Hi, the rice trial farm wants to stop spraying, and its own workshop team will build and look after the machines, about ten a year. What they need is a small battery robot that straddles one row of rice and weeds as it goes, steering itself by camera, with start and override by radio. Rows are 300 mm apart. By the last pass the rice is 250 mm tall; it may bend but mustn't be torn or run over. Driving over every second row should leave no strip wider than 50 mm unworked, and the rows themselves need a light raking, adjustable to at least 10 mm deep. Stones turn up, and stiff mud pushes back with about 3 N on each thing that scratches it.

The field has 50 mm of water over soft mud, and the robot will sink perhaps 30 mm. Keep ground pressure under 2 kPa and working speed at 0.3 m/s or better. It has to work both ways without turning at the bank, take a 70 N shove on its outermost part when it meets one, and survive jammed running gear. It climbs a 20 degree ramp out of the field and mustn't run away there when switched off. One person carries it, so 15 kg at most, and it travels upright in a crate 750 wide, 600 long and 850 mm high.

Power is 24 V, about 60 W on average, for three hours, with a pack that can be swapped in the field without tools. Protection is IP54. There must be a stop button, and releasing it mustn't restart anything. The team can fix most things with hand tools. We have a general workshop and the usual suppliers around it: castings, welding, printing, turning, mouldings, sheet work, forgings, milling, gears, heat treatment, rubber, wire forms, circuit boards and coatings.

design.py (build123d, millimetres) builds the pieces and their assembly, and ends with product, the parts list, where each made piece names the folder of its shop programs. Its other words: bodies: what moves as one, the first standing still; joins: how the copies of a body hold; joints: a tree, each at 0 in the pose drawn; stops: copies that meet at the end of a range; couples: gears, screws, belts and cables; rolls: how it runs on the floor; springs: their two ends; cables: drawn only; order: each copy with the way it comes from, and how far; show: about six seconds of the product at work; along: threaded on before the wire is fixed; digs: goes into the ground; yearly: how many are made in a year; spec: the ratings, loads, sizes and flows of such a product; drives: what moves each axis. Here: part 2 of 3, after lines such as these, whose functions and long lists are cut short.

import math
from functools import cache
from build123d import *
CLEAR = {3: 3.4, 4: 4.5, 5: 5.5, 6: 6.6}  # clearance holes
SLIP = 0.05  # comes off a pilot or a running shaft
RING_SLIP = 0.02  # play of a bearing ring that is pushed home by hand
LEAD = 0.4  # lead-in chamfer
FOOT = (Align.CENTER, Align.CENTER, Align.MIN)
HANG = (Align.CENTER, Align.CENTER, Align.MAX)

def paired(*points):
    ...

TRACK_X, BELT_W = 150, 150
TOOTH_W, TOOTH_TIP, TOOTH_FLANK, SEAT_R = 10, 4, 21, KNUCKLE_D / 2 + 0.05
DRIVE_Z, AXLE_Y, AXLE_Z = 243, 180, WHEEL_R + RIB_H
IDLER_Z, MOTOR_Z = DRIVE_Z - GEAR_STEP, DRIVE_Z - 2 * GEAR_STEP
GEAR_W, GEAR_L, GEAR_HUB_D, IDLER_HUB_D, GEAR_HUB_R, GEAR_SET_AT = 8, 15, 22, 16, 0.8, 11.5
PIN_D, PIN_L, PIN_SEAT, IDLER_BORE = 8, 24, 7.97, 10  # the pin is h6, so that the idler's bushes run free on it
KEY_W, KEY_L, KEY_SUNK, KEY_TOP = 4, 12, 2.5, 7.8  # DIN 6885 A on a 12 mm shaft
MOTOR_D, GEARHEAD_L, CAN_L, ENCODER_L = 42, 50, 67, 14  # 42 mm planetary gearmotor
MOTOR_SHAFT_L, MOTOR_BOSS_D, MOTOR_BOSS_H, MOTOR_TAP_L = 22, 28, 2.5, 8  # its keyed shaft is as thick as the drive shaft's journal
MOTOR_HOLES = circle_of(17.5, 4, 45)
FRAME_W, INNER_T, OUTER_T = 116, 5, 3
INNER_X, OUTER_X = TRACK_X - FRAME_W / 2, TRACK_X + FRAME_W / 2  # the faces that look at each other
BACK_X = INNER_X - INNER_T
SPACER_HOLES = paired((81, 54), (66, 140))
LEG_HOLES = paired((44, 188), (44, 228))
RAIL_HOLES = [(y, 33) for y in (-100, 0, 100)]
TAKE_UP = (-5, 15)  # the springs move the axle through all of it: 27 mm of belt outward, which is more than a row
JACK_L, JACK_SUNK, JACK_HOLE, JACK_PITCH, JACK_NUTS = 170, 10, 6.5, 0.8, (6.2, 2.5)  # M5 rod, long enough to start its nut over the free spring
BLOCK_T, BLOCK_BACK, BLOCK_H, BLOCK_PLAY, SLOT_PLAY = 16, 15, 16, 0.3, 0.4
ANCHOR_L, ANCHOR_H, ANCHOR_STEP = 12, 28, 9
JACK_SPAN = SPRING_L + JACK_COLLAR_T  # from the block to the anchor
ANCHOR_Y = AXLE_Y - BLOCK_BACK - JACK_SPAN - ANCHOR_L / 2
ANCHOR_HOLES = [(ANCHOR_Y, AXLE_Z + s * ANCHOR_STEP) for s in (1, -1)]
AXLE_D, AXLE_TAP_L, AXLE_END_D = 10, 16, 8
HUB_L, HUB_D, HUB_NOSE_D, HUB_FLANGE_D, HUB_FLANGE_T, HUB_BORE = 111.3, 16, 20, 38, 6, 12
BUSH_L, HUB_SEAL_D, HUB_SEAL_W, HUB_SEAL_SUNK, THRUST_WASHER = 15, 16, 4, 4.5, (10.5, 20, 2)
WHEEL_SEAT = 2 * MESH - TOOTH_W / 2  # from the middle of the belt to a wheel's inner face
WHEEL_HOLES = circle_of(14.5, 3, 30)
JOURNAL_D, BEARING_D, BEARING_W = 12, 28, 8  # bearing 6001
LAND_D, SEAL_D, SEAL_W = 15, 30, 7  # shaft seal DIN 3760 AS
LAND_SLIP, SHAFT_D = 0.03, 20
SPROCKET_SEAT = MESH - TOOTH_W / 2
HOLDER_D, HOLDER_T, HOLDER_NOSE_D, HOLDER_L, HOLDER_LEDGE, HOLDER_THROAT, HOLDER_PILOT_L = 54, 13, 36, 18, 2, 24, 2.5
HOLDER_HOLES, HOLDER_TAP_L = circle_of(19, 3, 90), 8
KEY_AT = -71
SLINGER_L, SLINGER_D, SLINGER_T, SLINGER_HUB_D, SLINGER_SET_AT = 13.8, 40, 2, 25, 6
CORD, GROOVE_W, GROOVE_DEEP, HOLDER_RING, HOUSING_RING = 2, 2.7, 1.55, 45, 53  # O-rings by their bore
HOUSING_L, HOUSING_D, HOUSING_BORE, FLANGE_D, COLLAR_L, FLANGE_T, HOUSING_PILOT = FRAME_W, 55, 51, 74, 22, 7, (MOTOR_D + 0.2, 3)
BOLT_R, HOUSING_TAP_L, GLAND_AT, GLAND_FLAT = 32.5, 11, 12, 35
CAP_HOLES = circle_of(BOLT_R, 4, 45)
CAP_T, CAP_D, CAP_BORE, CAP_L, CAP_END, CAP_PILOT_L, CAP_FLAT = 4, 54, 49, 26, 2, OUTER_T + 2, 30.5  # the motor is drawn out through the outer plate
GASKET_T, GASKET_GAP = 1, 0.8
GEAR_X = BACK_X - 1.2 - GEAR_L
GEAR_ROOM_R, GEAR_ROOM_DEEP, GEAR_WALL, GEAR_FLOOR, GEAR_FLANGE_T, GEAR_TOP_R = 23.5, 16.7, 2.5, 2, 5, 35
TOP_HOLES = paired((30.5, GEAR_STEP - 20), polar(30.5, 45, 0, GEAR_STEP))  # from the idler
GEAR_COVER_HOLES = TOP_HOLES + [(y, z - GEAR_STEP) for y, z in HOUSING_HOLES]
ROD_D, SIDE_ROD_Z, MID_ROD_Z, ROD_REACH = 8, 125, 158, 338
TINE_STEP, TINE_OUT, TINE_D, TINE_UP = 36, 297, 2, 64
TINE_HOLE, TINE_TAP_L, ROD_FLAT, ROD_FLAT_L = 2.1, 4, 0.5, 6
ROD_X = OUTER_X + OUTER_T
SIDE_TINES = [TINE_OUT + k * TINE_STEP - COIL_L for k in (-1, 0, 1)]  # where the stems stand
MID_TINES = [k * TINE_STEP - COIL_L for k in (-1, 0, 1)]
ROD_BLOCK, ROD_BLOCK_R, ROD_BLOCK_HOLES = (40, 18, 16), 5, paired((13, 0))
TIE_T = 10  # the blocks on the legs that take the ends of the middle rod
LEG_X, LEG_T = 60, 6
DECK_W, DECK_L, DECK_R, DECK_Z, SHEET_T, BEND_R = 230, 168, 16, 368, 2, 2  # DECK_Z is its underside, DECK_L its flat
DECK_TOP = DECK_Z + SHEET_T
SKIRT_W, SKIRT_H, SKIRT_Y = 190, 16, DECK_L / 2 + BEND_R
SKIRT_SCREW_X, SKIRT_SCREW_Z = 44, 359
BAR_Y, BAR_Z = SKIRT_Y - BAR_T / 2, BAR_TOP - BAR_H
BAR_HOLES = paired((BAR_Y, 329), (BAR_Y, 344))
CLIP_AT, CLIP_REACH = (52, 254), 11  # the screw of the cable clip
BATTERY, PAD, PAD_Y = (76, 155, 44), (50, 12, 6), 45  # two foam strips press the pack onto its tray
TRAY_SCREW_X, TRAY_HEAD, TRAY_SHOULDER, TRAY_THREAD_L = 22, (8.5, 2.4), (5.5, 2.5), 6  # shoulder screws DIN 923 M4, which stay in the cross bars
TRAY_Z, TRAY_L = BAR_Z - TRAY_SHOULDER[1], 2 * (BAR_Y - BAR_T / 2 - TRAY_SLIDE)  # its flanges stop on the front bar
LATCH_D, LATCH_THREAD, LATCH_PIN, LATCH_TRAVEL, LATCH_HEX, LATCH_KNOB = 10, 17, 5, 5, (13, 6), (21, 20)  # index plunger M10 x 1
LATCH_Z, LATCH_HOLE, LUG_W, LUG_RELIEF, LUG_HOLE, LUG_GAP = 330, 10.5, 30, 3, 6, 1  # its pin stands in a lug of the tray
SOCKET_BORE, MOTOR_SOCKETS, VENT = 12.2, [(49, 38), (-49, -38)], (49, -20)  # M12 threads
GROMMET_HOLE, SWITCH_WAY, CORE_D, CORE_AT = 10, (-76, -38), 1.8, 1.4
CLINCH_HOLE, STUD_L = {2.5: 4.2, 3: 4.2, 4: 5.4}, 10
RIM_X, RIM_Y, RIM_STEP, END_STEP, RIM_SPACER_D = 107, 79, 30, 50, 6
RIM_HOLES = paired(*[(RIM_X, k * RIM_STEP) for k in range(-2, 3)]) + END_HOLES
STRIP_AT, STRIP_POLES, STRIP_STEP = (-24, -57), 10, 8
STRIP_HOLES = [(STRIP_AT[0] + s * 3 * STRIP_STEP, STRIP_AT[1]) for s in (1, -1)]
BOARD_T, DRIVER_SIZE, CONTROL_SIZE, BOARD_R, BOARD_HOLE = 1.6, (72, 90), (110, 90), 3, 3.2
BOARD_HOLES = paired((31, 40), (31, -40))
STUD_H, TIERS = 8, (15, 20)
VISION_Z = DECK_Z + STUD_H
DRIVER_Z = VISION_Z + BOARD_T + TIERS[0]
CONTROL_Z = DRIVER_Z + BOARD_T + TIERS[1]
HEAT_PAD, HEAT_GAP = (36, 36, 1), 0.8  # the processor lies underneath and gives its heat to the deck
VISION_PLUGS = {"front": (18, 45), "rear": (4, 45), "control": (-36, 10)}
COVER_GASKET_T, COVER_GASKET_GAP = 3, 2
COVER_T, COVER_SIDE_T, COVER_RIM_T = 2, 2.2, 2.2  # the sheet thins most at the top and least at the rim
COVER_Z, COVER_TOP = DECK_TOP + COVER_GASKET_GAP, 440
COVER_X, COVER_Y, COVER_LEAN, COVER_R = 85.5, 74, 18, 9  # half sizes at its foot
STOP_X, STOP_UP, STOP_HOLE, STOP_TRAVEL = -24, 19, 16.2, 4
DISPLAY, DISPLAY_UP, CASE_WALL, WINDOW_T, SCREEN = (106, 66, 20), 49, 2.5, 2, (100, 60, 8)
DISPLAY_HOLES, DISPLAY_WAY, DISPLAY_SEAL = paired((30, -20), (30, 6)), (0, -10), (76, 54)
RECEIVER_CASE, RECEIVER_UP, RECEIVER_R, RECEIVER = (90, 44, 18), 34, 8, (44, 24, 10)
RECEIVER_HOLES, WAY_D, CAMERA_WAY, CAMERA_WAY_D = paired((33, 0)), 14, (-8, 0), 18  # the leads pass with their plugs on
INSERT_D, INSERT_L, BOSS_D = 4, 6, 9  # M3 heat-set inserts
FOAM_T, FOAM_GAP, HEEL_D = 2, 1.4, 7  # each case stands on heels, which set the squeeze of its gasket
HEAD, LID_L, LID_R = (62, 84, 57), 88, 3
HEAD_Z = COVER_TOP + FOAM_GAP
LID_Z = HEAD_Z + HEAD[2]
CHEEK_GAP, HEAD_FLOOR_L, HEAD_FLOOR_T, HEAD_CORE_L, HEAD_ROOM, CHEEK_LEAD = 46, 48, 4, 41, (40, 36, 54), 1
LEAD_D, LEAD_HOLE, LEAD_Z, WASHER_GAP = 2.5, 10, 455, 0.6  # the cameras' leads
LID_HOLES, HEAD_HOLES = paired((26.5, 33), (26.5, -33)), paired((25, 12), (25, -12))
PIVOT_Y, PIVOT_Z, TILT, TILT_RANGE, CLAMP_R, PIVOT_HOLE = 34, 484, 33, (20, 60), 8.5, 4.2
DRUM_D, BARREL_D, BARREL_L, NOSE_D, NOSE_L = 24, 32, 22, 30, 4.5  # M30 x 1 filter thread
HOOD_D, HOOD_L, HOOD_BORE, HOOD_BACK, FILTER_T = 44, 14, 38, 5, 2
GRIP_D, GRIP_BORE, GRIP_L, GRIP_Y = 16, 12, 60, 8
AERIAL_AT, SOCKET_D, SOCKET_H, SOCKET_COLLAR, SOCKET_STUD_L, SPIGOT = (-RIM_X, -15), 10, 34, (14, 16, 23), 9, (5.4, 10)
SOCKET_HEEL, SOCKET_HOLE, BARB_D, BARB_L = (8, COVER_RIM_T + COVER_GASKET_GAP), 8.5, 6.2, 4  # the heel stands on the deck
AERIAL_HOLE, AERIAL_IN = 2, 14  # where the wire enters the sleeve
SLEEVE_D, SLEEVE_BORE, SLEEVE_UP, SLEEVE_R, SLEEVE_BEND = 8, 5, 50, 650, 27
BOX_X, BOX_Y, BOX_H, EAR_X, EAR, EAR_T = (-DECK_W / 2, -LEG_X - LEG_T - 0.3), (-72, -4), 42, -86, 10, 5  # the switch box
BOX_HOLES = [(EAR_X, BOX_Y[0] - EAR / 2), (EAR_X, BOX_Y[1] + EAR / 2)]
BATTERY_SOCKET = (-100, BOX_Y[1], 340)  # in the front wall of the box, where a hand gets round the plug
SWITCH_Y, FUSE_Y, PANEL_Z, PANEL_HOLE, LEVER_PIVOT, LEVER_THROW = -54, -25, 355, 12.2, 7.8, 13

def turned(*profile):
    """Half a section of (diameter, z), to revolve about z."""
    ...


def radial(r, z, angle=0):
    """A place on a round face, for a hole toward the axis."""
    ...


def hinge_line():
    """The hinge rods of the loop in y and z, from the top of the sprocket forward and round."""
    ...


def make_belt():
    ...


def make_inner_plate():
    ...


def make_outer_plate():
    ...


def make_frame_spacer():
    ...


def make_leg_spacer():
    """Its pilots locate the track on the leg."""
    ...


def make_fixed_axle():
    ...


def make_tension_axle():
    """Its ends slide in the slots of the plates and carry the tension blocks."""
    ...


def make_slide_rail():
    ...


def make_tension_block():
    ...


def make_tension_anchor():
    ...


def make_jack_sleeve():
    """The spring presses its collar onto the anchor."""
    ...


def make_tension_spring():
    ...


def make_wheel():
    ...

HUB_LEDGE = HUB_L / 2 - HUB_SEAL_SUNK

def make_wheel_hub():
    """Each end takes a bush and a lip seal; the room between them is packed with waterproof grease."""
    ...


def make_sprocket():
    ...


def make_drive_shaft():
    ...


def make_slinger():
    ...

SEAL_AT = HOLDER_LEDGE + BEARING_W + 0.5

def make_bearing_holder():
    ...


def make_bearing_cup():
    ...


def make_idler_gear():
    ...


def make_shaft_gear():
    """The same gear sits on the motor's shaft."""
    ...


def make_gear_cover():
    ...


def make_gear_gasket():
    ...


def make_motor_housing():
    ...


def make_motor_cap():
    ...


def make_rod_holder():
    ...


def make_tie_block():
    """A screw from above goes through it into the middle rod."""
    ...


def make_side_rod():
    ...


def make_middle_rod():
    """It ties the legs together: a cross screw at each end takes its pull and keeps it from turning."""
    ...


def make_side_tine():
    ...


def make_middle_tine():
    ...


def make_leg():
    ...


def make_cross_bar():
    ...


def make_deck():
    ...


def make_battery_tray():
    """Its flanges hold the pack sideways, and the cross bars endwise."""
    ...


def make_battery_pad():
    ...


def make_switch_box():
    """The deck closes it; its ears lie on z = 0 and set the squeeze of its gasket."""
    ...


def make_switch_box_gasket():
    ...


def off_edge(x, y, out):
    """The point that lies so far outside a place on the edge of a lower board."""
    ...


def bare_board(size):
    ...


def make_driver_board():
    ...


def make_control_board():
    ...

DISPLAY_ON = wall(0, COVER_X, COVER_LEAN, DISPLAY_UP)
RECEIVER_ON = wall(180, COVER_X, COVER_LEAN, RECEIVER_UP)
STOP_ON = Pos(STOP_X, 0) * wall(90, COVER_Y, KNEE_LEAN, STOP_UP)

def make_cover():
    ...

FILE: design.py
@cache
def make_cover_gasket():
    with BuildPart() as gasket:
        with BuildSketch():
            RectangleRounded(DECK_W, DECK_L, DECK_R)
            RectangleRounded(2 * (COVER_X - COVER_SIDE_T), 2 * (COVER_Y - COVER_T), COVER_R, mode=Mode.SUBTRACT)
            with Locations(*RIM_HOLES):
                Circle(RIM_SPACER_D / 2 + 0.1, mode=Mode.SUBTRACT)
            with Locations(AERIAL_AT):
                Circle(SOCKET_HOLE / 2, mode=Mode.SUBTRACT)
        extrude(amount=COVER_GASKET_T)
    return gasket.part


@cache
def make_display_case():
    ledge = DISPLAY[2] - SCREEN[2] - 0.1
    with BuildPart() as case:
        with BuildSketch():
            RectangleRounded(*DISPLAY[:2], 4)
        extrude(amount=DISPLAY[2])
        offset(amount=-CASE_WALL, openings=case.faces().sort_by(Axis.Z)[-1])
        with Locations(*DISPLAY_HOLES):
            Cylinder(BOSS_D / 2, ledge, align=FOOT)
            Cylinder(HEEL_D / 2, FOAM_GAP, align=HANG)
        with Locations(*[(x, y, -FOAM_GAP) for x, y in DISPLAY_HOLES]):
            Cylinder(INSERT_D / 2, INSERT_L + 1.5, align=FOOT, mode=Mode.SUBTRACT)
        with Locations(DISPLAY_WAY):
            Hole(WAY_D / 2)
    return case.part


def case_gasket(size, corner, holes, way, way_d=WAY_D):
    with BuildPart() as gasket:
        with BuildSketch():
            RectangleRounded(*size[:2], corner)
            with Locations(*holes):
                Circle(HEEL_D / 2 + 0.1, mode=Mode.SUBTRACT)
            with Locations(way):
                Circle(way_d / 2, mode=Mode.SUBTRACT)
        extrude(amount=FOAM_T)
    return gasket.part


@cache
def make_display_gasket():
    return case_gasket(DISPLAY_SEAL, 4, DISPLAY_HOLES, DISPLAY_WAY)


@cache
def make_receiver_gasket():
    return case_gasket(RECEIVER_CASE, RECEIVER_R, RECEIVER_HOLES, (0, 0))


@cache
def make_display_window():
    with BuildPart() as window:
        with BuildSketch():
            RectangleRounded(*DISPLAY[:2], 4)
        extrude(amount=WINDOW_T)
    return window.part


AERIAL_WAY = (-AERIAL_AT[1], 0)  # in the face of the receiver case


@cache
def make_receiver_case():
    with BuildPart() as case:
        Box(*RECEIVER_CASE, align=FOOT)
        fillet(case.edges().filter_by(lambda e: e.center().Z > 1), RECEIVER_R)
        offset(amount=-CASE_WALL, openings=case.faces().sort_by(Axis.Z)[0])
        with Locations(*RECEIVER_HOLES):
            Cylinder(BOSS_D / 2, RECEIVER_CASE[2] - 1, align=FOOT)
            Cylinder(HEEL_D / 2, FOAM_GAP, align=HANG)
        with Locations(*[(x, y, -FOAM_GAP) for x, y in RECEIVER_HOLES]):
            Cylinder(INSERT_D / 2, INSERT_L + 1.5, align=FOOT, mode=Mode.SUBTRACT)
        with Locations(AERIAL_WAY):
            Hole(AERIAL_HOLE / 2)  # the receiver's bond closes it
    return case.part


def tilt_holes():
    """The pivots of both cameras, and the slots whose ends stop their tilt."""
    spare = math.degrees((CLEAR[3] - 3) / 2 / CLAMP_R)
    with BuildSketch() as holes:
        for s in (1, -1):
            with Locations((s * PIVOT_Y, 0)):
                Circle(PIVOT_HOLE / 2)
                SlotArc(CenterArc((0, 0), CLAMP_R, -90 - s * (TILT_RANGE[0] + spare), -s * (TILT_RANGE[1] - TILT_RANGE[0] - 2 * spare), mode=Mode.PRIVATE), CLEAR[3])
    return holes.sketch


@cache
def make_camera_head():
    pivot_z = PIVOT_Z - HEAD_Z
    with BuildPart() as head:
        with BuildSketch():
            RectangleRounded(*HEAD[:2], 2)
            Rectangle(CHEEK_GAP, HEAD[1], mode=Mode.SUBTRACT)
            Rectangle(HEAD[0], HEAD_CORE_L)
        extrude(amount=HEAD[2])
        chamfer(head.edges().filter_by(Axis.Z).filter_by(lambda e: abs(e.center().X) < CHEEK_GAP / 2 + 1 and abs(e.center().Y) > HEAD_CORE_L / 2 + 1), CHEEK_LEAD)
        Box(HEAD[0], HEAD_FLOOR_L, HEAD_FLOOR_T, align=FOOT)
        with BuildSketch():
            RectangleRounded(*HEAD_ROOM[:2], 3)
        extrude(amount=HEAD_ROOM[2], mode=Mode.SUBTRACT)
        with BuildSketch(Plane.YZ):
            with Locations((0, pivot_z)):
                add(tilt_holes())
        extrude(amount=HEAD[0], both=True, mode=Mode.SUBTRACT)
        with Locations(Plane.XZ.location * Pos(0, LEAD_Z - HEAD_Z)):
            Hole(LEAD_HOLE / 2)
        with Locations(*HEAD_HOLES):
            Cylinder(HEEL_D / 2, FOAM_GAP, align=HANG)
        with Locations(*[Pos(x, y, -FOAM_GAP) * Rot(180, 0, 0) for x, y in HEAD_HOLES], *[(x, y, HEAD[2]) for x, y in LID_HOLES]):
            Hole(INSERT_D / 2, INSERT_L + 1.5)
    return head.part


@cache
def make_head_gasket():
    return case_gasket((HEAD[0], HEAD_FLOOR_L), 2, HEAD_HOLES, CAMERA_WAY, CAMERA_WAY_D)


@cache
def make_camera_lid():
    with BuildPart() as lid:
        with BuildSketch():
            RectangleRounded(HEAD[0] + 2, LID_L, LID_R)
            with Locations(*LID_HOLES):
                Circle(CLEAR[3] / 2, mode=Mode.SUBTRACT)
        extrude(amount=SHEET_T)
    return lid.part


HOOD_OUTSIDE = [(HOOD_D - 3, 0), (HOOD_D, 1.5), (HOOD_D, HOOD_L - LEAD), (HOOD_D - 2 * LEAD, HOOD_L)]
HOOD_INSIDE = [(HOOD_BORE + 2, HOOD_L), (HOOD_BORE, HOOD_L - 1), (HOOD_BORE, HOOD_BACK)]


@cache
def make_lens_hood():
    with BuildPart() as hood:
        revolve(turned((NOSE_D, 0), *HOOD_OUTSIDE, *HOOD_INSIDE, (NOSE_D, HOOD_BACK)), Axis.Z)  # M30 x 1 at its back
    return hood.part


@cache
def make_grip():
    with BuildPart() as grip:
        Cylinder(GRIP_D / 2, GRIP_L)
        Hole(GRIP_BORE / 2)
    return grip.part


BARB_Z = SOCKET_H + SPIGOT[1] - BARB_L
SOCKET_TOP = [(SLEEVE_BORE - 0.6, BARB_Z + BARB_L), (BARB_D, BARB_Z), (SPIGOT[0], BARB_Z), (SPIGOT[0], SOCKET_H), (SOCKET_D, SOCKET_H), (SOCKET_D, SOCKET_COLLAR[2]), (SOCKET_COLLAR[0], SOCKET_COLLAR[2])]
SOCKET_FOOT = [(4 - 2 * LEAD, -SOCKET_STUD_L), (4, LEAD - SOCKET_STUD_L), (4, -SOCKET_HEEL[1] - 1.4), (3, -SOCKET_HEEL[1] - 1.4), (3, -SOCKET_HEEL[1]),  # M4 stud with its relief
               (SOCKET_HEEL[0], -SOCKET_HEEL[1]), (SOCKET_HEEL[0], 0), (SOCKET_D, 0), (SOCKET_D, SOCKET_COLLAR[1]), SOCKET_COLLAR[:2]]


@cache
def make_aerial_socket():
    with BuildPart() as socket:
        revolve(turned((0, -SOCKET_STUD_L), *SOCKET_FOOT, *SOCKET_TOP[::-1], (0, SOCKET_H + SPIGOT[1])), Axis.Z)
    return socket.part


# ---------------------------------------------------------------- bought units
@cache
def make_gearhead():
    with BuildPart() as gearhead:
        Cylinder(MOTOR_D / 2, GEARHEAD_L, align=HANG)
        chamfer(gearhead.edges(), LEAD)
        Cylinder(MOTOR_BOSS_D / 2, MOTOR_BOSS_H, align=FOOT)
        with Locations(*MOTOR_HOLES):
            Hole(4 / 2, MOTOR_TAP_L)
        Hole(JOURNAL_D / 2 + 0.1, MOTOR_TAP_L)
    return gearhead.part


MOTOR_TAIL, MOTOR_PLUG, MOTOR_KEY_AT = GEARHEAD_L + CAN_L + ENCODER_L, (0, -8.4), INNER_X - TRACK_X - KEY_AT


@cache
def make_motor():
    with BuildPart() as motor:
        with Locations((0, 0, -GEARHEAD_L)):
            Cylinder(MOTOR_D / 2 - 0.1, CAN_L, align=HANG)
        fillet(motor.edges().group_by(Axis.Z)[0], 1.2)
        with Locations((0, 0, -MOTOR_TAIL)):
            Cylinder(0.45 * MOTOR_D, ENCODER_L, align=FOOT)
            with Locations(MOTOR_PLUG):
                Box(15, 5, 4.5, align=HANG)  # six-way plug
    return motor.part


@cache
def make_motor_shaft():
    with BuildPart() as shaft:
        with Locations((0, 0, -MOTOR_TAP_L)):
            Cylinder((JOURNAL_D - RING_SLIP) / 2, MOTOR_SHAFT_L + MOTOR_TAP_L, align=FOOT)
        chamfer(shaft.edges().group_by(Axis.Z)[-1], LEAD)
        with BuildSketch(radial(JOURNAL_D / 2, MOTOR_KEY_AT)):
            SlotOverall(KEY_L, KEY_W)
        extrude(amount=-KEY_SUNK, mode=Mode.SUBTRACT)
    return shaft.part


@cache
def make_ring(bore, outside, height, edge=0):
    with BuildPart() as ring:
        Cylinder(outside / 2, height, align=FOOT)
        Hole(bore / 2)
        if edge:
            chamfer(ring.edges().filter_by(GeomType.CIRCLE), edge)
    return ring.part


@cache
def make_shaft_seal():
    """Its back lies on z = 0, toward the bearing; the sprung lip faces the mud."""
    lip = LAND_D - 0.3
    with BuildPart() as seal:
        revolve(turned((SEAL_D - 1, 0), (SEAL_D, 0.7), (SEAL_D, SEAL_W - 0.7), (SEAL_D - 1, SEAL_W), (SEAL_D - 4, SEAL_W), (SEAL_D - 4, 2), (lip + 4.5, 2), (lip + 4.5, 4), (lip + 6, 4.6), (lip + 4.5, 6.6), (lip + 3.2, 6.6), (lip, 5), (lip + 3, 2), (lip + 3, 1.4), (lip, 0.7), (lip, 0.3), (lip + 3.2, 0)), Axis.Z)
    return seal.part


@cache
def make_hub_seal():
    """Its back lies on z = 0, toward the bush; the lip faces the mud."""
    lip, d, w = AXLE_D - 0.3, HUB_SEAL_D, HUB_SEAL_W
    with BuildPart() as seal:
        revolve(turned((d - 0.8, 0), (d, 0.5), (d, w), (d - 2, w), (d - 2, 1.2), (lip + 2.8, 1.2), (lip + 1.6, w - 0.4), (lip, w - 0.8), (lip + 1.4, 0)), Axis.Z)
    return seal.part


@cache
def make_bush(bore, length, flange):
    with BuildPart() as bush:
        revolve(turned((bore, 1), (bore, 1 - length), (bore + 1.2, 1 - length), (bore + 2, 1.8 - length), (bore + 2, 0), (flange, 0), (flange, 1)), Axis.Z)
    return bush.part


@cache
def make_o_ring(bore):
    with BuildPart() as ring:
        Torus((bore + CORD) / 2, CORD / 2)
    return ring.part


@cache
def make_key():
    with BuildPart() as key:
        with BuildSketch():
            SlotOverall(KEY_L, KEY_W)
        extrude(amount=KEY_W)
    return key.part


@cache
def make_dowel():
    with BuildPart() as pin:
        Cylinder(PIN_D / 2, PIN_L, align=FOOT)
        chamfer(pin.edges().filter_by(GeomType.CIRCLE), 0.8)
    return pin.part


def hexagon(flats):
    with BuildSketch() as shape:
        RegularPolygon(flats / 2, 6, major_radius=False)
    return shape.sketch


HEADS = {"ISO4762": {2.5: (4.5, 2.5, 2), 4: (7, 4, 3), 5: (8.5, 5, 4), 6: (10, 6, 5)}, "ISO7380": {3: (5.7, 1.65, 2), 4: (7.6, 2.2, 2.5), 5: (9.5, 2.75, 3)},
         "ISO4026": {3: (3, 0, 1.5), 4: (4, 0, 2)}, "TAPPING": {4.2: (8, 3.4, 2.5)}}  # across, high, key


@cache
def make_screw(name):
    kind, size = name.split()
    d, length = map(float, size.lstrip("M").split("x"))
    across, high, key = HEADS[kind][d]
    tip = [(0, -length), (0.8, -length), (d, 0.8 * d - length)] if kind == "TAPPING" else [(0, -length), (0.77 * d, -length), (d, 0.12 * d - length)]
    with BuildPart() as screw:
        revolve(turned(*tip, (d, 0), (0, 0)), Axis.Z)
        if high:
            Cylinder(across / 2, high, align=FOOT)
            fillet(screw.edges().group_by(Axis.Z)[-1], 0.1 * d if kind == "ISO4762" else 0.8 * high)
        with BuildSketch(Plane.XY.offset(high)):
            add(hexagon(key))
        extrude(amount=-0.35 * d, mode=Mode.SUBTRACT)
    return screw.part


@cache
def make_nut(d, flats, height):
    with BuildPart() as nut:
        extrude(hexagon(flats), height)
        Hole(d / 2)
    return nut.part


@cache
def make_clinch_nut(d, across, height):
    with BuildPart() as nut:
        revolve(turned((d, -0.9), (CLINCH_HOLE[d], -0.9), (CLINCH_HOLE[d], 0), (across, 0), (across, height), (d, height)), Axis.Z)
    return nut.part


@cache
def make_stud():
    with BuildPart() as stud:
        Cylinder(3 / 2, STUD_L, align=FOOT)
    return stud.part


@cache
def make_jack_screw():
    with BuildPart() as rod:
        Cylinder(5 / 2, JACK_L, align=HANG)
        chamfer(rod.edges().filter_by(GeomType.CIRCLE), 0.6)
    return rod.part


@cache
def make_jack_nut():
    with BuildPart() as nut:
        extrude(hexagon(8), 4.7)
        Cylinder(7.5 / 2, JACK_NUTS[0], align=FOOT)  # it holds the nylon insert
        Hole(5 / 2)
    return nut.part


@cache
def make_tray_screw():
    """The underside of its head lies on z = 0."""
    (across, high), (shoulder_d, shoulder_l) = TRAY_HEAD, TRAY_SHOULDER
    tip = -shoulder_l - TRAY_THREAD_L
    with BuildPart() as screw:
        revolve(turned((0, tip), (3.1, tip), (4, tip + 0.45), (4, -shoulder_l), (shoulder_d, -shoulder_l), (shoulder_d, 0), (across, 0), (across, high - 0.5), (across - 1, high), (0, high)), Axis.Z)
        with Locations((0, 0, high)):
            Box(across, 1.2, high / 2, align=HANG, mode=Mode.SUBTRACT)
    return screw.part


@cache
def make_latch_body():
    with BuildPart() as body:
        Cylinder(LATCH_D / 2, LATCH_THREAD, align=HANG)
        chamfer(body.edges().group_by(Axis.Z)[0], 0.6)
        extrude(hexagon(LATCH_HEX[0]), LATCH_HEX[1])
        Hole(LATCH_PIN / 2 + 0.03)
    return body.part


@cache
def make_latch_plunger():
    low, r, high = LATCH_HEX[1] + 0.3, LATCH_KNOB[0] / 2, LATCH_KNOB[1]
    with BuildPart() as plunger:
        with Locations((0, 0, -LATCH_THREAD - LATCH_TRAVEL)):
            Cylinder(LATCH_PIN / 2, LATCH_THREAD + LATCH_TRAVEL + low + 1, align=FOOT)
        chamfer(plunger.edges().group_by(Axis.Z)[0], LEAD)
        with BuildSketch(Plane.XZ):
            with BuildLine():
                neck = Spline((0.62 * r, low), (0.94 * r, low + 0.55 * high), tangents=((-0.1, 1), (1, 0.9)))
                rim = ThreePointArc(neck @ 1, (r, low + 0.65 * high), (0.93 * r, low + 0.76 * high))
                crown = Spline(rim @ 1, (0, low + high), tangents=((-0.6, 0.5), (-1, 0)))
                Polyline(crown @ 1, (0, low), neck @ 0)
            make_face()
        revolve(axis=Axis.Z)
    return plunger.part


@cache
def make_insert():
    with BuildPart() as insert:
        Cylinder(INSERT_D / 2, INSERT_L, align=HANG)
        Hole(3 / 2)
    return insert.part


@cache
def make_standoff(height):
    with BuildPart() as standoff:
        extrude(hexagon(5.5), height)
        Cylinder(3 / 2, 6, align=HANG)
        with Locations((0, 0, height)):
            Hole(3 / 2, 7)
    return standoff.part


GLAND_H, MOTOR_CABLE_D = 22, 6


@cache
def make_gland():
    with BuildPart() as gland:
        revolve(turned((0, -8), (12, -8), (12, 7), (14.5, 7), (14.5, 18), (11, GLAND_H), (0, GLAND_H)), Axis.Z)
        extrude(hexagon(15), 3.5)
        with BuildSketch(Plane.XY.offset(5.5)):
            add(hexagon(15))
        extrude(amount=9)
        Hole(MOTOR_CABLE_D / 2 + 0.4)
    return gland.part


SOCKET_COLLAR_T, SOCKET_NOSE, SOCKET_BACK, PLUG_L, BATTERY_CABLE_D = 3, 12, 8, 42, 5  # M12 connectors


@cache
def make_panel_socket():
    """Its collar seals on the panel's outside, and its wires leave its back."""
    with BuildPart() as socket:
        revolve(turned((0, -SOCKET_BACK), (12, -SOCKET_BACK), (12, SOCKET_NOSE), (10, SOCKET_NOSE), (10, SOCKET_COLLAR_T + 1), (0, SOCKET_COLLAR_T + 1)), Axis.Z)
        extrude(hexagon(15), SOCKET_COLLAR_T)
    return socket.part


@cache
def make_cable_plug(cable):
    """Its coupling ring lies on z = 0."""
    deep = SOCKET_NOSE - SOCKET_COLLAR_T
    with BuildPart() as plug:
        revolve(turned((12, 0), (15, 0), (15, 12), (13, 12), (13, 14), (14.5, 14), (14.5, PLUG_L - 12), (cable + 3, PLUG_L), (cable, PLUG_L), (cable, PLUG_L - 10), (0, PLUG_L - 10), (0, deep), (12, deep)), Axis.Z)
    return plug.part


@cache
def make_vent():
    with BuildPart() as vent:
        extrude(hexagon(15), 3)
        revolve(turned((0, 5), (6, 5), (6, -8), (12, -8), (12, 3), (14, 3), (14, 6), (11, 7.5), (0, 7.5)), Axis.Z)
    return vent.part


@cache
def make_grommet(bore, hole, panel, lip, spread=0):
    """It closes round one cable, or round two cores."""
    with BuildPart() as grommet:
        revolve(turned((0, -lip), (hole + lip, -lip), (hole + 2 * lip, 0), (hole, 0), (hole, panel), (hole + 2 * lip, panel), (hole + lip, panel + lip), (0, panel + lip)), Axis.Z)
        with Locations(*paired((spread, 0)) if spread else [(0, 0)]):
            Hole(bore / 2)
    return grommet.part


CLIP_T = 1.2


@cache
def make_cable_clip():
    """Its screw stands on the z axis, the cable runs along y."""
    loop = MOTOR_CABLE_D / 2 + CLIP_T
    with BuildPart() as clip:
        with BuildSketch(Plane.XZ):
            with Locations((CLIP_REACH, loop)):
                Circle(loop)
            with Locations((-5, 0)):
                Rectangle(CLIP_REACH + 5, 2 * CLIP_T, align=Align.MIN)
            with Locations((CLIP_REACH, loop)):
                Circle(MOTOR_CABLE_D / 2, mode=Mode.SUBTRACT)
        extrude(amount=5, both=True)
        Hole(CLEAR[4] / 2)
    return clip.part


@cache
def make_battery():
    with BuildPart() as pack:
        Box(*BATTERY, align=FOOT)
        fillet(pack.edges(), 3)
    return pack.part


STRIP_W, STRIP_H, STRIP_WIRE_Z = 16.5, 6.4, 3.4


@cache
def make_terminal_strip():
    with BuildPart() as strip:
        Box(STRIP_POLES * STRIP_STEP - 3, 5, 2.5, align=FOOT)
        with GridLocations(STRIP_STEP, 1, STRIP_POLES, 1):
            Box(STRIP_STEP - 1, STRIP_W, STRIP_H, align=FOOT)
            with Locations((0, 4.2), (0, -4.2)):
                Cylinder(3, 13, align=FOOT)
            with Locations((0, 4.2, 13), (0, -4.2, 13)):
                Hole(2.2, 2)
            with Locations(Plane.XZ.location * Pos(0, STRIP_WIRE_Z)):
                Hole(1.6, STRIP_W)
        with Locations(*[(x - STRIP_AT[0], 0) for x, _ in STRIP_HOLES]):
            Hole(2.7 / 2)
    return strip.part


FUSE, FUSE_TOP, FUSE_DEEP = (5.2, 20), -3, 31  # cartridge fuse 5 x 20


@cache
def make_fuse():
    with BuildPart() as fuse:
        Cylinder(FUSE[0] / 2, FUSE[1], align=HANG)
    return fuse.part


@cache
def make_fuse_holder():
    floor, bore = FUSE_TOP - FUSE[1], FUSE[0] + 0.2
    with BuildPart() as holder:
        revolve(turned((0, floor - 3), (10, floor - 3), (10, -12), (12, -12), (12, 0), (15, 0), (15, 3), (8, 3), (8, FUSE_TOP - 1), (bore, FUSE_TOP - 1), (bore, floor), (0, floor)), Axis.Z)
        with Locations(*[(x, 0, -FUSE_DEEP) for x in (3, -3)]):
            Box(0.5, 4.8, FUSE_DEEP + floor - 3, align=FOOT)
    return holder.part


@cache
def make_fuse_cap():
    with BuildPart() as cap:
        revolve(turned((0, FUSE_TOP), (8, FUSE_TOP), (8, 3), (14, 3), (14, 9), (12, 10), (0, 10)), Axis.Z)
    return cap.part


PORT = (9, 9, 5)


@cache
def make_vision_computer():
    with BuildPart() as board:
        extrude(bare_board(DRIVER_SIZE), BOARD_T)
        Box(*HEAT_PAD[:2], VISION_Z - DECK_TOP - HEAT_GAP, align=HANG)  # heat spreader on the processor
        for x, y in VISION_PLUGS.values():
            with Locations((*off_edge(x, y, -PORT[0] / 2), BOARD_T)):
                Box(*PORT, align=FOOT)
    return board.part


@cache
def make_block(size, corner=1):
    with BuildPart() as block:
        with BuildSketch():
            RectangleRounded(*size[:2], corner)
        extrude(amount=size[2])
    return block.part


CAMERA_W, COMPASS, COMPASS_X = CHEEK_GAP - 0.5, (16, 26, 5), 9


@cache
def make_camera():
    with BuildPart() as camera:
        Cylinder(DRUM_D / 2, CAMERA_W, rotation=(0, 90, 0))
        Box(CAMERA_W, DRUM_D, 9, align=FOOT)
        revolve(turned((0, 0), (DRUM_D - 2, 0), (DRUM_D - 2, 7), (BARREL_D, 11), (BARREL_D, BARREL_L), (NOSE_D, BARREL_L), (NOSE_D, BARREL_L + NOSE_L), (20, BARREL_L + NOSE_L), (12, BARREL_L + 1), (0, BARREL_L + 2.5)), Axis.Z)
        for d, y in ((4, 0), (3, -CLAMP_R)):
            with Locations(*[Plane((s * CAMERA_W / 2, y, 0), z_dir=(s, 0, 0)) for s in (1, -1)]):
                Hole(d / 2, 10)
    return camera.part


@cache
def make_filter():
    with BuildPart() as glass:
        Cylinder(HOOD_BORE / 2 - SLIP, FILTER_T, align=FOOT)
    return glass.part


@cache
def make_aerial_sleeve():
    with BuildPart() as sleeve:
        with BuildLine(Plane.XZ):
            Line((0, 0), (0, SLEEVE_UP))
            CenterArc((SLEEVE_R, SLEEVE_UP), SLEEVE_R, 180, -SLEEVE_BEND)
        with BuildSketch():
            Circle(SLEEVE_D / 2)
            Circle(SLEEVE_BORE / 2, mode=Mode.SUBTRACT)
        sweep()
        with Locations(radial(SLEEVE_D / 2, AERIAL_IN)):
            Hole(AERIAL_HOLE / 2, SLEEVE_D / 2)
    return sleeve.part


STOP_DEEP, SWITCH_DEEP, LEVER_L = 22, 17.5, 15


@cache
def make_stop_body():
    with BuildPart() as body:
        revolve(turned((0, 0), (13.4, 0), (13.4, 5), (18, 5), (20, 4), (20, 0), (16, 0), (16, -9.5), (0, -9.5)), Axis.Z)
        with Locations((0, 0, -9.5)):
            Cylinder(7.8, STOP_DEEP - 15.5, align=HANG)  # contact block
        with Locations(*[(x, 0, -STOP_DEEP) for x in (4, -4)]):
            Box(2.8, 0.5, 6, align=FOOT)
    return body.part


@cache
def make_stop_head():
    with BuildPart() as head:
        revolve(turned((0, STOP_TRAVEL), (13.2, STOP_TRAVEL), (13.2, 13), (30, 13), (30, 27), (0, 27)), Axis.Z)
        fillet(head.edges().group_by(Axis.Z)[-1], 7)
    return head.part


@cache
def make_switch_body():
    with BuildPart() as body:
        Box(29, 17.5, SWITCH_DEEP, align=HANG)
        revolve(turned((0, 0), (12, 0), (12, 12), (8.8, 12), (8.8, 3), (0, 3)), Axis.Z)
    return body.part


@cache
def make_switch_lever():
    with BuildPart() as lever:
        Sphere(4.3)
        Cone(2, 3, LEVER_L, align=FOOT)
        with Locations((0, 0, LEVER_L)):
            Sphere(3.05)
    return lever.part


# ---------------------------------------------------------------- where each copy stands
SIDES = (Rot(0, 0, 0), Rot(0, 0, 180))  # right, left
FLIP = Rot(0, 180, 0)


def outward(x, y=0, z=0):
    return Pos(x, y, z) * Plane.YZ.location


def inward(x, y=0, z=0):
    return outward(x, y, z) * FLIP


def both(*places):
    return [side * place for side in SIDES for place in places]


def on(place, holes, z=0):
    return [place * Pos(x, y, z) for x, y in holes]


def wheel_turn(way):
    """The angle at which a wheel's teeth lie between the knuckles."""
    y, z = max(hinge_line(), key=lambda p: way * p[0])
    return math.degrees(math.atan2(z - AXLE_Z, y - way * AXLE_Y)) - 90


HUBS = [outward(TRACK_X, s * AXLE_Y, AXLE_Z) * Rot(0, 0, wheel_turn(s)) for s in (1, -1)]  # the tensioned one first
HUB_ENDS = [hub * end for hub in HUBS for end in (Pos(), FLIP)]
SHAFT = outward(TRACK_X, 0, DRIVE_Z)
SHAFT_SEATS = [SHAFT * end * Pos(0, 0, SPROCKET_SEAT) for end in (FLIP, Pos())]
HOLDERS = [outward(INNER_X, 0, DRIVE_Z), inward(OUTER_X, 0, DRIVE_Z)]
MOTOR, HOUSING = inward(INNER_X, 0, MOTOR_Z), outward(INNER_X, 0, MOTOR_Z)
GEAR_COVER = inward(BACK_X - GASKET_GAP, 0, IDLER_Z)
BLOCK_XS = (BACK_X - BLOCK_T / 2, ROD_X + BLOCK_T / 2)
JACKS = [Plane((x, AXLE_Y - BLOCK_BACK, AXLE_Z), x_dir=(0, 0, 1), z_dir=(0, -1, 0)).location for x in BLOCK_XS]  # from the back of each block toward its anchor
MOTOR_SHAFT = MOTOR * Rot(0, 0, 180)
ROD_HOLDER = outward(ROD_X, 0, SIDE_ROD_Z)
TIE = inward(LEG_X, 0, MID_ROD_Z)
LATCH = outward(LEG_X + LEG_T, 0, LATCH_Z)
CLIP = inward(LEG_X, *CLIP_AT) * Rot(0, 0, 180)
COVER = Pos(0, 0, COVER_Z)
CAMERAS = both(Pos(0, -PIVOT_Y, PIVOT_Z) * Rot(90 + TILT, 0, 0))  # rear, front
CHEEKS = [Plane((s * HEAD[0] / 2, 0, 0), x_dir=(0, 0, -s), z_dir=(s, 0, 0)).location for s in (1, -1)]
SWITCH = inward(BOX_X[0] + CASE_WALL, SWITCH_Y, PANEL_Z)
FUSE_AT = inward(BOX_X[0] - GASKET_GAP, FUSE_Y, PANEL_Z)
UNDER_DECK, BOX_FRONT = [Pos(*p, DECK_Z) * FLIP for p in MOTOR_SOCKETS], Pos(BATTERY_SOCKET) * Rot(-90, 0, 0)
SOCKET, STOP_BUTTON_AT = COVER * Pos(*AERIAL_AT, COVER_RIM_T), COVER * STOP_ON * Pos(0, 0, GASKET_GAP)
RING_UP = GROOVE_DEEP - CORD / 2
TINE_TOPS = both(*[Pos(x, 0, SIDE_ROD_Z + TINE_UP) for x in SIDE_TINES]), [Pos(x, 0, MID_ROD_Z + TINE_UP) for x in MID_TINES]
DISPLAY_AT, RECEIVER_AT = (COVER * place * Pos(0, 0, FOAM_GAP) for place in (DISPLAY_ON, RECEIVER_ON))
WALL_HOLES = on(COVER * DISPLAY_ON, DISPLAY_HOLES) + on(COVER * RECEIVER_ON, RECEIVER_HOLES)

AT = {
    "Belt": both(Pos(TRACK_X, 0)),
    "Inner plate": both(outward(BACK_X)),
    "Outer plate": both(outward(OUTER_X)),
    "Frame spacer": both(*on(outward(INNER_X), SPACER_HOLES)),
    "Frame screw": both(*on(inward(BACK_X), SPACER_HOLES), *on(outward(ROD_X), SPACER_HOLES)),
    "Leg spacer": both(*on(inward(BACK_X), LEG_HOLES)),
    "Leg spacer screw": both(*on(outward(INNER_X), LEG_HOLES)),
    "Slide rail": both(outward(INNER_X), inward(OUTER_X)),
    "Rail screw": both(*on(inward(BACK_X), RAIL_HOLES), *on(outward(ROD_X), RAIL_HOLES)),
    "Tension anchor": both(*[outward(x, ANCHOR_Y, AXLE_Z) for x in BLOCK_XS]),
    "Anchor screw": both(*[outward(INNER_X, *p) for p in ANCHOR_HOLES], *[inward(OUTER_X, *p) for p in ANCHOR_HOLES]),
    "Tension block": both(*[outward(x, AXLE_Y, AXLE_Z) for x in BLOCK_XS]),
    "Jack screw": both(*[jack * Pos(0, 0, JACK_L - JACK_SUNK) for jack in JACKS]),

    "Jack sleeve": both(*[jack * Pos(0, 0, JACK_SPAN) * FLIP for jack in JACKS]),
    "Tension spring": both(*JACKS),
    "Jack nut": both(*[jack * Pos(0, 0, JACK_SPAN + ANCHOR_L + TAKE_UP[1]) for jack in JACKS]),
    "Jack jam nut": both(*JACKS),
    "Block screw": both(inward(BACK_X - BLOCK_T + BLOCK_PLAY, AXLE_Y, AXLE_Z), outward(ROD_X + BLOCK_T - BLOCK_PLAY, AXLE_Y, AXLE_Z)),
    "Axle screw": both(inward(BACK_X, -AXLE_Y, AXLE_Z), outward(ROD_X, -AXLE_Y, AXLE_Z)),
    "Tension axle": both(outward(INNER_X, AXLE_Y, AXLE_Z)),
    "Fixed axle": both(outward(INNER_X, -AXLE_Y, AXLE_Z)),
    "Thrust washer": both(*[end * Pos(0, 0, FRAME_W / 2 - THRUST_WASHER[2]) for end in HUB_ENDS]),
    "Wheel hub": both(*HUBS),
    "Wheel bush": both(*[end * Pos(0, 0, HUB_LEDGE - LEAD - BUSH_L) for end in HUB_ENDS]),
    "Hub seal": both(*[end * Pos(0, 0, HUB_LEDGE) for end in HUB_ENDS]),
    "Wheel": both(*[end * Pos(0, 0, WHEEL_SEAT) for end in HUB_ENDS]),
    "Wheel screw": both(*[at for end in HUB_ENDS for at in on(end, WHEEL_HOLES, WHEEL_SEAT + TOOTH_W)]),
    "Drive shaft": both(SHAFT),
    "Sprocket": both(*SHAFT_SEATS),
    "Slinger": both(*[seat * Pos(0, 0, TOOTH_W) for seat in SHAFT_SEATS]),
    "Slinger set screw": both(*[seat * radial((LAND_D - LAND_SLIP) / 2 + 5, TOOTH_W + SLINGER_SET_AT).location for seat in SHAFT_SEATS]),
    "Bearing holder": both(HOLDERS[0]),
    "Bearing cup": both(HOLDERS[1]),
    "Holder screw": both(*on(inward(BACK_X, 0, DRIVE_Z), HOLDER_HOLES)),
    "Cup screw": both(*on(outward(ROD_X, 0, DRIVE_Z), HOLDER_HOLES)),
    "Holder O ring": both(HOLDERS[0] * Pos(0, 0, RING_UP)),
    "Bearing outer ring": both(*[holder * Pos(0, 0, HOLDER_LEDGE) for holder in HOLDERS]),
    "Bearing inner ring": both(*[holder * Pos(0, 0, HOLDER_LEDGE) for holder in HOLDERS]),
    "Shaft seal": both(*[holder * Pos(0, 0, SEAL_AT) for holder in HOLDERS]),
    "Shaft key": both(SHAFT * radial(JOURNAL_D / 2 - KEY_SUNK, KEY_AT).location),
    "Shaft gear": both(outward(GEAR_X, 0, DRIVE_Z)),
    "Shaft gear set screw": both(outward(GEAR_X, 0, DRIVE_Z) * radial(JOURNAL_D / 2 + 5, GEAR_SET_AT, 180).location),
    "Idler pin": both(inward(INNER_X - 0.5, 0, IDLER_Z)),
    "Idler gear": both(outward(GEAR_X, 0, IDLER_Z) * Rot(0, 0, 90)),
    "Idler bush": both(inward(GEAR_X, 0, IDLER_Z), outward(GEAR_X + GEAR_L, 0, IDLER_Z)),
    "Motor gear": both(outward(GEAR_X, 0, MOTOR_Z)),
    "Motor key": both(MOTOR_SHAFT * radial(JOURNAL_D / 2 - KEY_SUNK, MOTOR_KEY_AT).location),
    "Motor gear set screw": both(outward(GEAR_X, 0, MOTOR_Z) * radial(JOURNAL_D / 2 + 5, GEAR_SET_AT, 180).location),
    "Gearhead": both(MOTOR),
    "Motor": both(MOTOR),
    "Motor shaft": both(MOTOR_SHAFT),
    "Motor screw": both(*on(MOTOR, MOTOR_HOLES, INNER_T)),
    "Gear gasket": both(inward(BACK_X + (GASKET_T - GASKET_GAP) / 2, 0, IDLER_Z)),
    "Gear cover": both(GEAR_COVER),
    "Gear cover screw": both(*on(GEAR_COVER, TOP_HOLES, GEAR_FLANGE_T)),
    "Housing screw": both(*on(GEAR_COVER, GEAR_COVER_HOLES[len(TOP_HOLES):], GEAR_FLANGE_T)),
    "Motor housing": both(HOUSING),
    "Housing O ring": both(HOUSING * Pos(0, 0, RING_UP) * FLIP, HOUSING * Pos(0, 0, HOUSING_L - RING_UP)),
    "Motor gland": both(HOUSING * radial(GLAND_FLAT, GLAND_AT).location),
    "Motor cap": both(outward(ROD_X, 0, MOTOR_Z)),
    "Cap O ring": both(outward(ROD_X + RING_UP, 0, MOTOR_Z)),
    "Cap screw": both(*on(outward(ROD_X, 0, MOTOR_Z), CAP_HOLES, CAP_T)),
    "Rod holder": both(ROD_HOLDER),
    "Rod holder screw": both(*on(inward(OUTER_X, 0, SIDE_ROD_Z), ROD_BLOCK_HOLES)),
    "Rod set screw": both(ROD_HOLDER * radial(ROD_D / 2 - ROD_FLAT + 5, ROD_BLOCK[2] / 2, -90).location),
    "Side rod": both(ROD_HOLDER),
    "Middle rod": [outward(0, 0, MID_ROD_Z)],
    "Tie block": both(TIE),
    "Tie block screw": both(*on(TIE, ROD_BLOCK_HOLES, TIE_T)),
    "Tie screw": both(TIE * radial(ROD_BLOCK[1] / 2, TIE_T / 2, 90).location),
    "Side tine": TINE_TOPS[0],
    "Middle tine": TINE_TOPS[1],
    "Tine set screw": [top * radial(TINE_D / 2 + 3, -TINE_UP, 90).location for tops in TINE_TOPS for top in tops],
    "Leg": both(outward(LEG_X)),
    "Leg screw": both(*on(inward(LEG_X), LEG_HOLES)),
    "Cable clip": both(CLIP),
    "Clip screw": both(CLIP * Pos(0, 0, 2 * CLIP_T)),
    "Cross bar": both(Pos(0, BAR_Y, BAR_Z)),
    "Cross bar screw": both(*on(outward(LEG_X + LEG_T), BAR_HOLES)),
    "Deck": [Pos(0, 0, DECK_Z)],
    "Deck screw": both(*[Pos(s * SKIRT_SCREW_X, SKIRT_Y + SHEET_T, SKIRT_SCREW_Z) * Rot(-90, 0, 0) for s in (1, -1)]),
    "Rim nut": on(Pos(0, 0, DECK_Z) * FLIP, RIM_HOLES),
    "Strip nut": [Pos(*p, DECK_Z) * FLIP for p in STRIP_HOLES],
    "Aerial nut": [Pos(*AERIAL_AT, DECK_Z) * FLIP],
    "Deck standoff": on(Pos(0, 0, DECK_Z), BOARD_HOLES),
    "Motor socket": UNDER_DECK,
    "Battery socket": [BOX_FRONT],
    "Motor plug": [at * Pos(0, 0, SOCKET_COLLAR_T) for at in UNDER_DECK],
    "Battery plug": [BOX_FRONT * Pos(0, 0, SOCKET_COLLAR_T)],
    "Vent": [Pos(*VENT, DECK_Z) * FLIP],
    "Gland nut": on(Pos(0, 0, DECK_TOP), [*MOTOR_SOCKETS, VENT]) + [BOX_FRONT * Pos(0, 0, -CASE_WALL) * FLIP],
    "Grommet": [Pos(*SWITCH_WAY, DECK_Z)],
    "Battery": [Pos(0, 0, TRAY_Z + SHEET_T)],
    "Battery pad": both(Pos(0, PAD_Y, DECK_Z - PAD[2])),
    "Battery tray": [Pos(0, 0, TRAY_Z)],
    "Tray screw": both(*[Pos(s * TRAY_SCREW_X, BAR_Y, TRAY_Z) * FLIP for s in (1, -1)]),
    "Latch body": [LATCH],
    "Latch plunger": [LATCH],
    "Latch nut": [LATCH * Pos(0, 0, -LEG_T) * FLIP],
    "Switch box": [Pos(0, 0, DECK_Z)],
    "Switch box gasket": [Pos(0, 0, DECK_Z - (FOAM_T + FOAM_GAP) / 2)],
    "Switch box stud": [Pos(*p, DECK_TOP) * FLIP for p in BOX_HOLES],
    "Switch box nut": [Pos(*p, DECK_Z - EAR_T) * FLIP for p in BOX_HOLES],
    "Main switch": [SWITCH],
    "Main switch lever": [SWITCH * Pos(0, 0, LEVER_PIVOT) * Rot(0, LEVER_THROW, 0)],
    "Panel seal": [inward(BOX_X[0] + (GASKET_T - GASKET_GAP) / 2, y, PANEL_Z) for y in (SWITCH_Y, FUSE_Y)],
    "Panel nut": [SWITCH * Pos(0, 0, CASE_WALL + GASKET_GAP), FUSE_AT * Pos(0, 0, -CASE_WALL - GASKET_GAP) * FLIP],
    "Fuse holder": [FUSE_AT],
    "Fuse": [FUSE_AT * Pos(0, 0, FUSE_TOP)],
    "Fuse cap": [FUSE_AT],
    "Terminal strip": [Pos(*STRIP_AT, DECK_TOP)],
    "Strip screw": on(Pos(0, 0, DECK_TOP + STRIP_H), STRIP_HOLES),
    "Heat pad": [Pos(0, 0, DECK_TOP - (HEAT_PAD[2] - HEAT_GAP) / 2)],
    "Vision computer": [Pos(0, 0, VISION_Z)],
    "Lower standoff": on(Pos(0, 0, VISION_Z + BOARD_T), BOARD_HOLES),
    "Driver board": [Pos(0, 0, DRIVER_Z)],
    "Upper standoff": on(Pos(0, 0, DRIVER_Z + BOARD_T), BOARD_HOLES),
    "Control board": [Pos(0, 0, CONTROL_Z)],
    "Board screw": on(Pos(0, 0, CONTROL_Z + BOARD_T), BOARD_HOLES),
    "Cover gasket": [Pos(0, 0, DECK_TOP - (COVER_GASKET_T - COVER_GASKET_GAP) / 2)],
    "Rim spacer": on(Pos(0, 0, DECK_TOP), RIM_HOLES),
    "Cover": [COVER],
    "Cover screw": on(COVER, RIM_HOLES, COVER_RIM_T),
    "Stop button seal": [COVER * STOP_ON * Pos(0, 0, (GASKET_GAP - GASKET_T) / 2)],
    "Stop button": [STOP_BUTTON_AT],
    "Stop button head": [STOP_BUTTON_AT],
    "Stop button nut": [COVER * STOP_ON * Pos(0, 0, -COVER_T) * FLIP],
    "Display gasket": [DISPLAY_AT * Pos(0, 0, -(FOAM_T + FOAM_GAP) / 2)],
    "Receiver gasket": [RECEIVER_AT * Pos(0, 0, -(FOAM_T + FOAM_GAP) / 2)],
    "Display case": [DISPLAY_AT],
    "Display": [DISPLAY_AT * Pos(0, 0, DISPLAY[2] - SCREEN[2] - 0.1)],
    "Display window": [DISPLAY_AT * Pos(0, 0, DISPLAY[2])],
    "Receiver case": [RECEIVER_AT],
    "Receiver": [RECEIVER_AT * Pos(0, 2, RECEIVER_CASE[2] - CASE_WALL) * FLIP],
    "Case insert": [at * FLIP for at in WALL_HOLES],
    "Case screw": [at * Pos(0, 0, -COVER_SIDE_T) * FLIP for at in WALL_HOLES],
    "Head gasket": [Pos(0, 0, COVER_TOP - (FOAM_T - FOAM_GAP) / 2)],
    "Camera head": [Pos(0, 0, HEAD_Z)],
    "Head insert": on(Pos(0, 0, COVER_TOP) * FLIP, HEAD_HOLES) + on(Pos(0, 0, LID_Z), LID_HOLES),
    "Head screw": on(Pos(0, 0, COVER_TOP - COVER_T) * FLIP, HEAD_HOLES),
    "Lead seal": both(Pos(0, -HEAD_ROOM[1] / 2, LEAD_Z) * Rot(90, 0, 0)),
    "Compass": [Pos(COMPASS_X, 0, HEAD_Z + HEAD_ROOM[2]) * FLIP],
    "Camera": CAMERAS,
    "Lens hood": [camera * Pos(0, 0, BARREL_L) for camera in CAMERAS],
    "Filter": [camera * Pos(0, 0, BARREL_L + HOOD_BACK) for camera in CAMERAS],
    "Wave washer": [camera * cheek for camera in CAMERAS for cheek in CHEEKS],
    "Pivot screw": [camera * cheek * Pos(0, 0, WASHER_GAP) for camera in CAMERAS for cheek in CHEEKS],
    "Tilt clamp screw": [camera * Pos(0, -CLAMP_R) * cheek for camera in CAMERAS for cheek in CHEEKS],
    "Camera lid": [Pos(0, 0, LID_Z)],
    "Lid screw": on(Pos(0, 0, LID_Z + SHEET_T), LID_HOLES),
    "Grip": [Pos(0, GRIP_Y, LID_Z + SHEET_T + GRIP_D / 2) * Rot(90, 0, 0)],
    "Aerial socket": [SOCKET],
    "Aerial sleeve": [SOCKET * Pos(0, 0, SOCKET_H)],
}

# All machine screws go in with thread locker, which also seals the deck's clinch nuts.
# Screws that bear on the cover are tightened to 0.18 N m. The gear rooms and the lips of all seals are filled with waterproof calcium grease.
SCREWS = {
    "Frame screw": "ISO7380 M5x16", "Leg spacer screw": "ISO7380 M5x16", "Rail screw": "TAPPING 4.2x13", "Anchor screw": "ISO7380 M4x12",
    "Block screw": "ISO7380 M5x25", "Axle screw": "ISO4762 M6x16", "Wheel screw": "ISO7380 M4x16", "Slinger set screw": "ISO4026 M4x5", "Holder screw": "ISO7380 M4x12",
    "Cup screw": "ISO7380 M4x10", "Shaft gear set screw": "ISO4026 M4x5", "Motor gear set screw": "ISO4026 M4x5", "Motor screw": "ISO7380 M4x12", "Gear cover screw": "ISO4762 M4x12",
    "Housing screw": "ISO4762 M4x20", "Cap screw": "ISO4762 M4x14", "Rod holder screw": "ISO7380 M4x12", "Rod set screw": "ISO4026 M4x5", "Tie block screw": "ISO7380 M4x16", "Tie screw": "ISO7380 M4x12",
    "Tine set screw": "ISO4026 M3x3", "Leg screw": "ISO7380 M5x14", "Clip screw": "ISO7380 M4x8", "Cross bar screw": "ISO4762 M4x16", "Deck screw": "ISO7380 M4x10",
    "Strip screw": "ISO4762 M2.5x10", "Board screw": "ISO7380 M3x6", "Cover screw": "ISO7380 M3x8", "Case screw": "ISO7380 M3x8",
    "Head screw": "ISO7380 M3x8", "Pivot screw": "ISO7380 M4x16", "Tilt clamp screw": "ISO7380 M3x16", "Lid screw": "ISO7380 M3x8",
}


def placed(name, piece=None):
    return [at * (piece or make_screw(SCREWS[name])) for at in AT[name]]


if __name__ == "__main__":
    assembly = Compound(children=[
        *placed("Belt", make_belt()),  # Belt
        *placed("Inner plate", make_inner_plate()),  # Inner plate
        *placed("Outer plate", make_outer_plate()),  # Outer plate
        *placed("Frame spacer", make_frame_spacer()),  # Frame spacer
        *placed("Frame screw"),  # Frame screw
        *placed("Leg spacer", make_leg_spacer()),  # Leg spacer
        *placed("Leg spacer screw"),  # Leg spacer screw
        *placed("Slide rail", make_slide_rail()),  # Slide rail
        *placed("Rail screw"),  # Rail screw
        *placed("Tension anchor", make_tension_anchor()),  # Tension anchor
        *placed("Anchor screw"),  # Anchor screw
        *placed("Tension block", make_tension_block()),  # Tension block
        *placed("Jack screw", make_jack_screw()),  # Jack screw
        *placed("Jack sleeve", make_jack_sleeve()),  # Jack sleeve
        *placed("Tension spring", make_tension_spring()),  # Tension spring
        *placed("Jack nut", make_jack_nut()),  # Jack nut
        *placed("Jack jam nut", make_nut(5, 8, JACK_NUTS[1])),  # Jack jam nut
        *placed("Block screw"),  # Block screw
        *placed("Axle screw"),  # Axle screw
        *placed("Tension axle", make_tension_axle()),  # Tension axle
        *placed("Fixed axle", make_fixed_axle()),  # Fixed axle
        *placed("Thrust washer", make_ring(*THRUST_WASHER)),  # Thrust washer
        *placed("Wheel hub", make_wheel_hub()),  # Wheel hub
        *placed("Wheel bush", make_ring(AXLE_D, HUB_BORE, BUSH_L, 0.3)),  # Wheel bush
        *placed("Hub seal", make_hub_seal()),  # Hub seal
        *placed("Wheel", make_wheel()),  # Wheel
        *placed("Wheel screw"),  # Wheel screw
        *placed("Drive shaft", make_drive_shaft()),  # Drive shaft
        *placed("Sprocket", make_sprocket()),  # Sprocket
        *placed("Slinger", make_slinger()),  # Slinger
        *placed("Slinger set screw"),  # Slinger set screw
        *placed("Bearing holder", make_bearing_holder()),  # Bearing holder
        *placed("Bearing cup", make_bearing_cup()),  # Bearing cup
        *placed("Holder screw"),  # Holder screw
        *placed("Cup screw"),  # Cup screw
        *placed("Holder O ring", make_o_ring(HOLDER_RING)),  # Holder O ring
        *placed("Bearing outer ring", make_ring(17.6, BEARING_D, BEARING_W, 0.3)),  # Bearing outer ring
        *placed("Bearing inner ring", make_ring(JOURNAL_D, 17.1, BEARING_W, 0.3)),  # Bearing inner ring
        *placed("Shaft seal", make_shaft_seal()),  # Shaft seal
        *placed("Shaft key", make_key()),  # Shaft key
        *placed("Shaft gear", make_shaft_gear()),  # Shaft gear
        *placed("Shaft gear set screw"),  # Shaft gear set screw
        *placed("Idler pin", make_dowel()),  # Idler pin
        *placed("Idler gear", make_idler_gear()),  # Idler gear
        *placed("Idler bush", make_bush(PIN_D, 7.5, 15)),  # Idler bush
        *placed("Motor gear", make_shaft_gear()),  # Motor gear
        *placed("Motor key", make_key()),  # Motor key
        *placed("Motor gear set screw"),  # Motor gear set screw
        *placed("Gearhead", make_gearhead()),  # Gearhead
        *placed("Motor", make_motor()),  # Motor
        *placed("Motor shaft", make_motor_shaft()),  # Motor shaft
        *placed("Motor screw"),  # Motor screw
        *placed("Gear gasket", make_gear_gasket()),  # Gear gasket
        *placed("Gear cover", make_gear_cover()),  # Gear cover
        *placed("Gear cover screw"),  # Gear cover screw
        *placed("Housing screw"),  # Housing screw
        *placed("Motor housing", make_motor_housing()),  # Motor housing
        *placed("Housing O ring", make_o_ring(HOUSING_RING)),  # Housing O ring
        *placed("Motor gland", make_gland()),  # Motor gland
        *placed("Motor cap", make_motor_cap()),  # Motor cap
        *placed("Cap O ring", make_o_ring(HOUSING_RING)),  # Cap O ring
        *placed("Cap screw"),  # Cap screw
        *placed("Rod holder", make_rod_holder()),  # Rod holder
        *placed("Rod holder screw"),  # Rod holder screw
        *placed("Rod set screw"),  # Rod set screw
        *placed("Side rod", make_side_rod()),  # Side rod
        *placed("Middle rod", make_middle_rod()),  # Middle rod
        *placed("Tie block", make_tie_block()),  # Tie block
        *placed("Tie block screw"),  # Tie block screw
        *placed("Tie screw"),  # Tie screw
        *placed("Side tine", make_side_tine()),  # Side tine
        *placed("Middle tine", make_middle_tine()),  # Middle tine
        *placed("Tine set screw"),  # Tine set screw
        *placed("Leg", make_leg()),  # Leg
        *placed("Leg screw"),  # Leg screw
        *placed("Cable clip", make_cable_clip()),  # Cable clip
        *placed("Clip screw"),  # Clip screw
        *placed("Cross bar", make_cross_bar()),  # Cross bar
        *placed("Cross bar screw"),  # Cross bar screw
        *placed("Deck", make_deck()),  # Deck
        *placed("Deck screw"),  # Deck screw
        *placed("Rim nut", make_clinch_nut(3, 6.3, 1.5)),  # Rim nut
        *placed("Strip nut", make_clinch_nut(2.5, 6.3, 1.5)),  # Strip nut
        *placed("Aerial nut", make_clinch_nut(4, 7.9, 2)),  # Aerial nut
        *placed("Deck standoff", make_ring(3, CLINCH_HOLE[3], STUD_H)),  # Deck standoff
        *placed("Motor socket", make_panel_socket()),  # Motor socket
        *placed("Battery socket", make_panel_socket()),  # Battery socket
        *placed("Motor plug", make_cable_plug(MOTOR_CABLE_D)),  # Motor plug
        *placed("Battery plug", make_cable_plug(BATTERY_CABLE_D)),  # Battery plug
        *placed("Vent", make_vent()),  # Vent
        *placed("Gland nut", make_nut(12, 17, 5)),  # Gland nut
        *placed("Grommet", make_grommet(CORE_D, GROMMET_HOLE, SHEET_T, 2, CORE_AT)),  # Grommet
        *placed("Battery", make_battery()),  # Battery
        *placed("Battery pad", make_battery_pad()),  # Battery pad
        *placed("Battery tray", make_battery_tray()),  # Battery tray
        *placed("Tray screw", make_tray_screw()),  # Tray screw
        *placed("Latch body", make_latch_body()),  # Latch body
        *placed("Latch plunger", make_latch_plunger()),  # Latch plunger
        *placed("Latch nut", make_nut(LATCH_D, 16, 5)),  # Latch nut
        *placed("Switch box", make_switch_box()),  # Switch box
        *placed("Switch box gasket", make_switch_box_gasket()),  # Switch box gasket
        *placed("Switch box stud", make_stud()),  # Switch box stud
        *placed("Switch box nut", make_nut(3, 5.5, 2.4)),  # Switch box nut
        *placed("Main switch", make_switch_body()),  # Main switch
        *placed("Main switch lever", make_switch_lever()),  # Main switch lever
        *placed("Panel seal", make_ring(12, 15, GASKET_T)),  # Panel seal
        *placed("Panel nut", make_nut(12, 14, 2.5)),  # Panel nut
        *placed("Fuse holder", make_fuse_holder()),  # Fuse holder
        *placed("Fuse", make_fuse()),  # Fuse
        *placed("Fuse cap", make_fuse_cap()),  # Fuse cap
        *placed("Terminal strip", make_terminal_strip()),  # Terminal strip
        *placed("Strip screw"),  # Strip screw
        *placed("Heat pad", make_block(HEAT_PAD)),  # Heat pad
        *placed("Driver board", make_driver_board()),  # Driver board
        *placed("Lower standoff", make_standoff(TIERS[0])),  # Lower standoff
        *placed("Vision computer", make_vision_computer()),  # Vision computer
        *placed("Upper standoff", make_standoff(TIERS[1])),  # Upper standoff
        *placed("Control board", make_control_board()),  # Control board
        *placed("Board screw"),  # Board screw
        *placed("Cover gasket", make_cover_gasket()),  # Cover gasket
        *placed("Rim spacer", make_ring(3.2, RIM_SPACER_D, COVER_GASKET_GAP)),  # Rim spacer
        *placed("Cover", make_cover()),  # Cover
        *placed("Cover screw"),  # Cover screw
        *placed("Stop button seal", make_ring(16, 20, GASKET_T)),  # Stop button seal
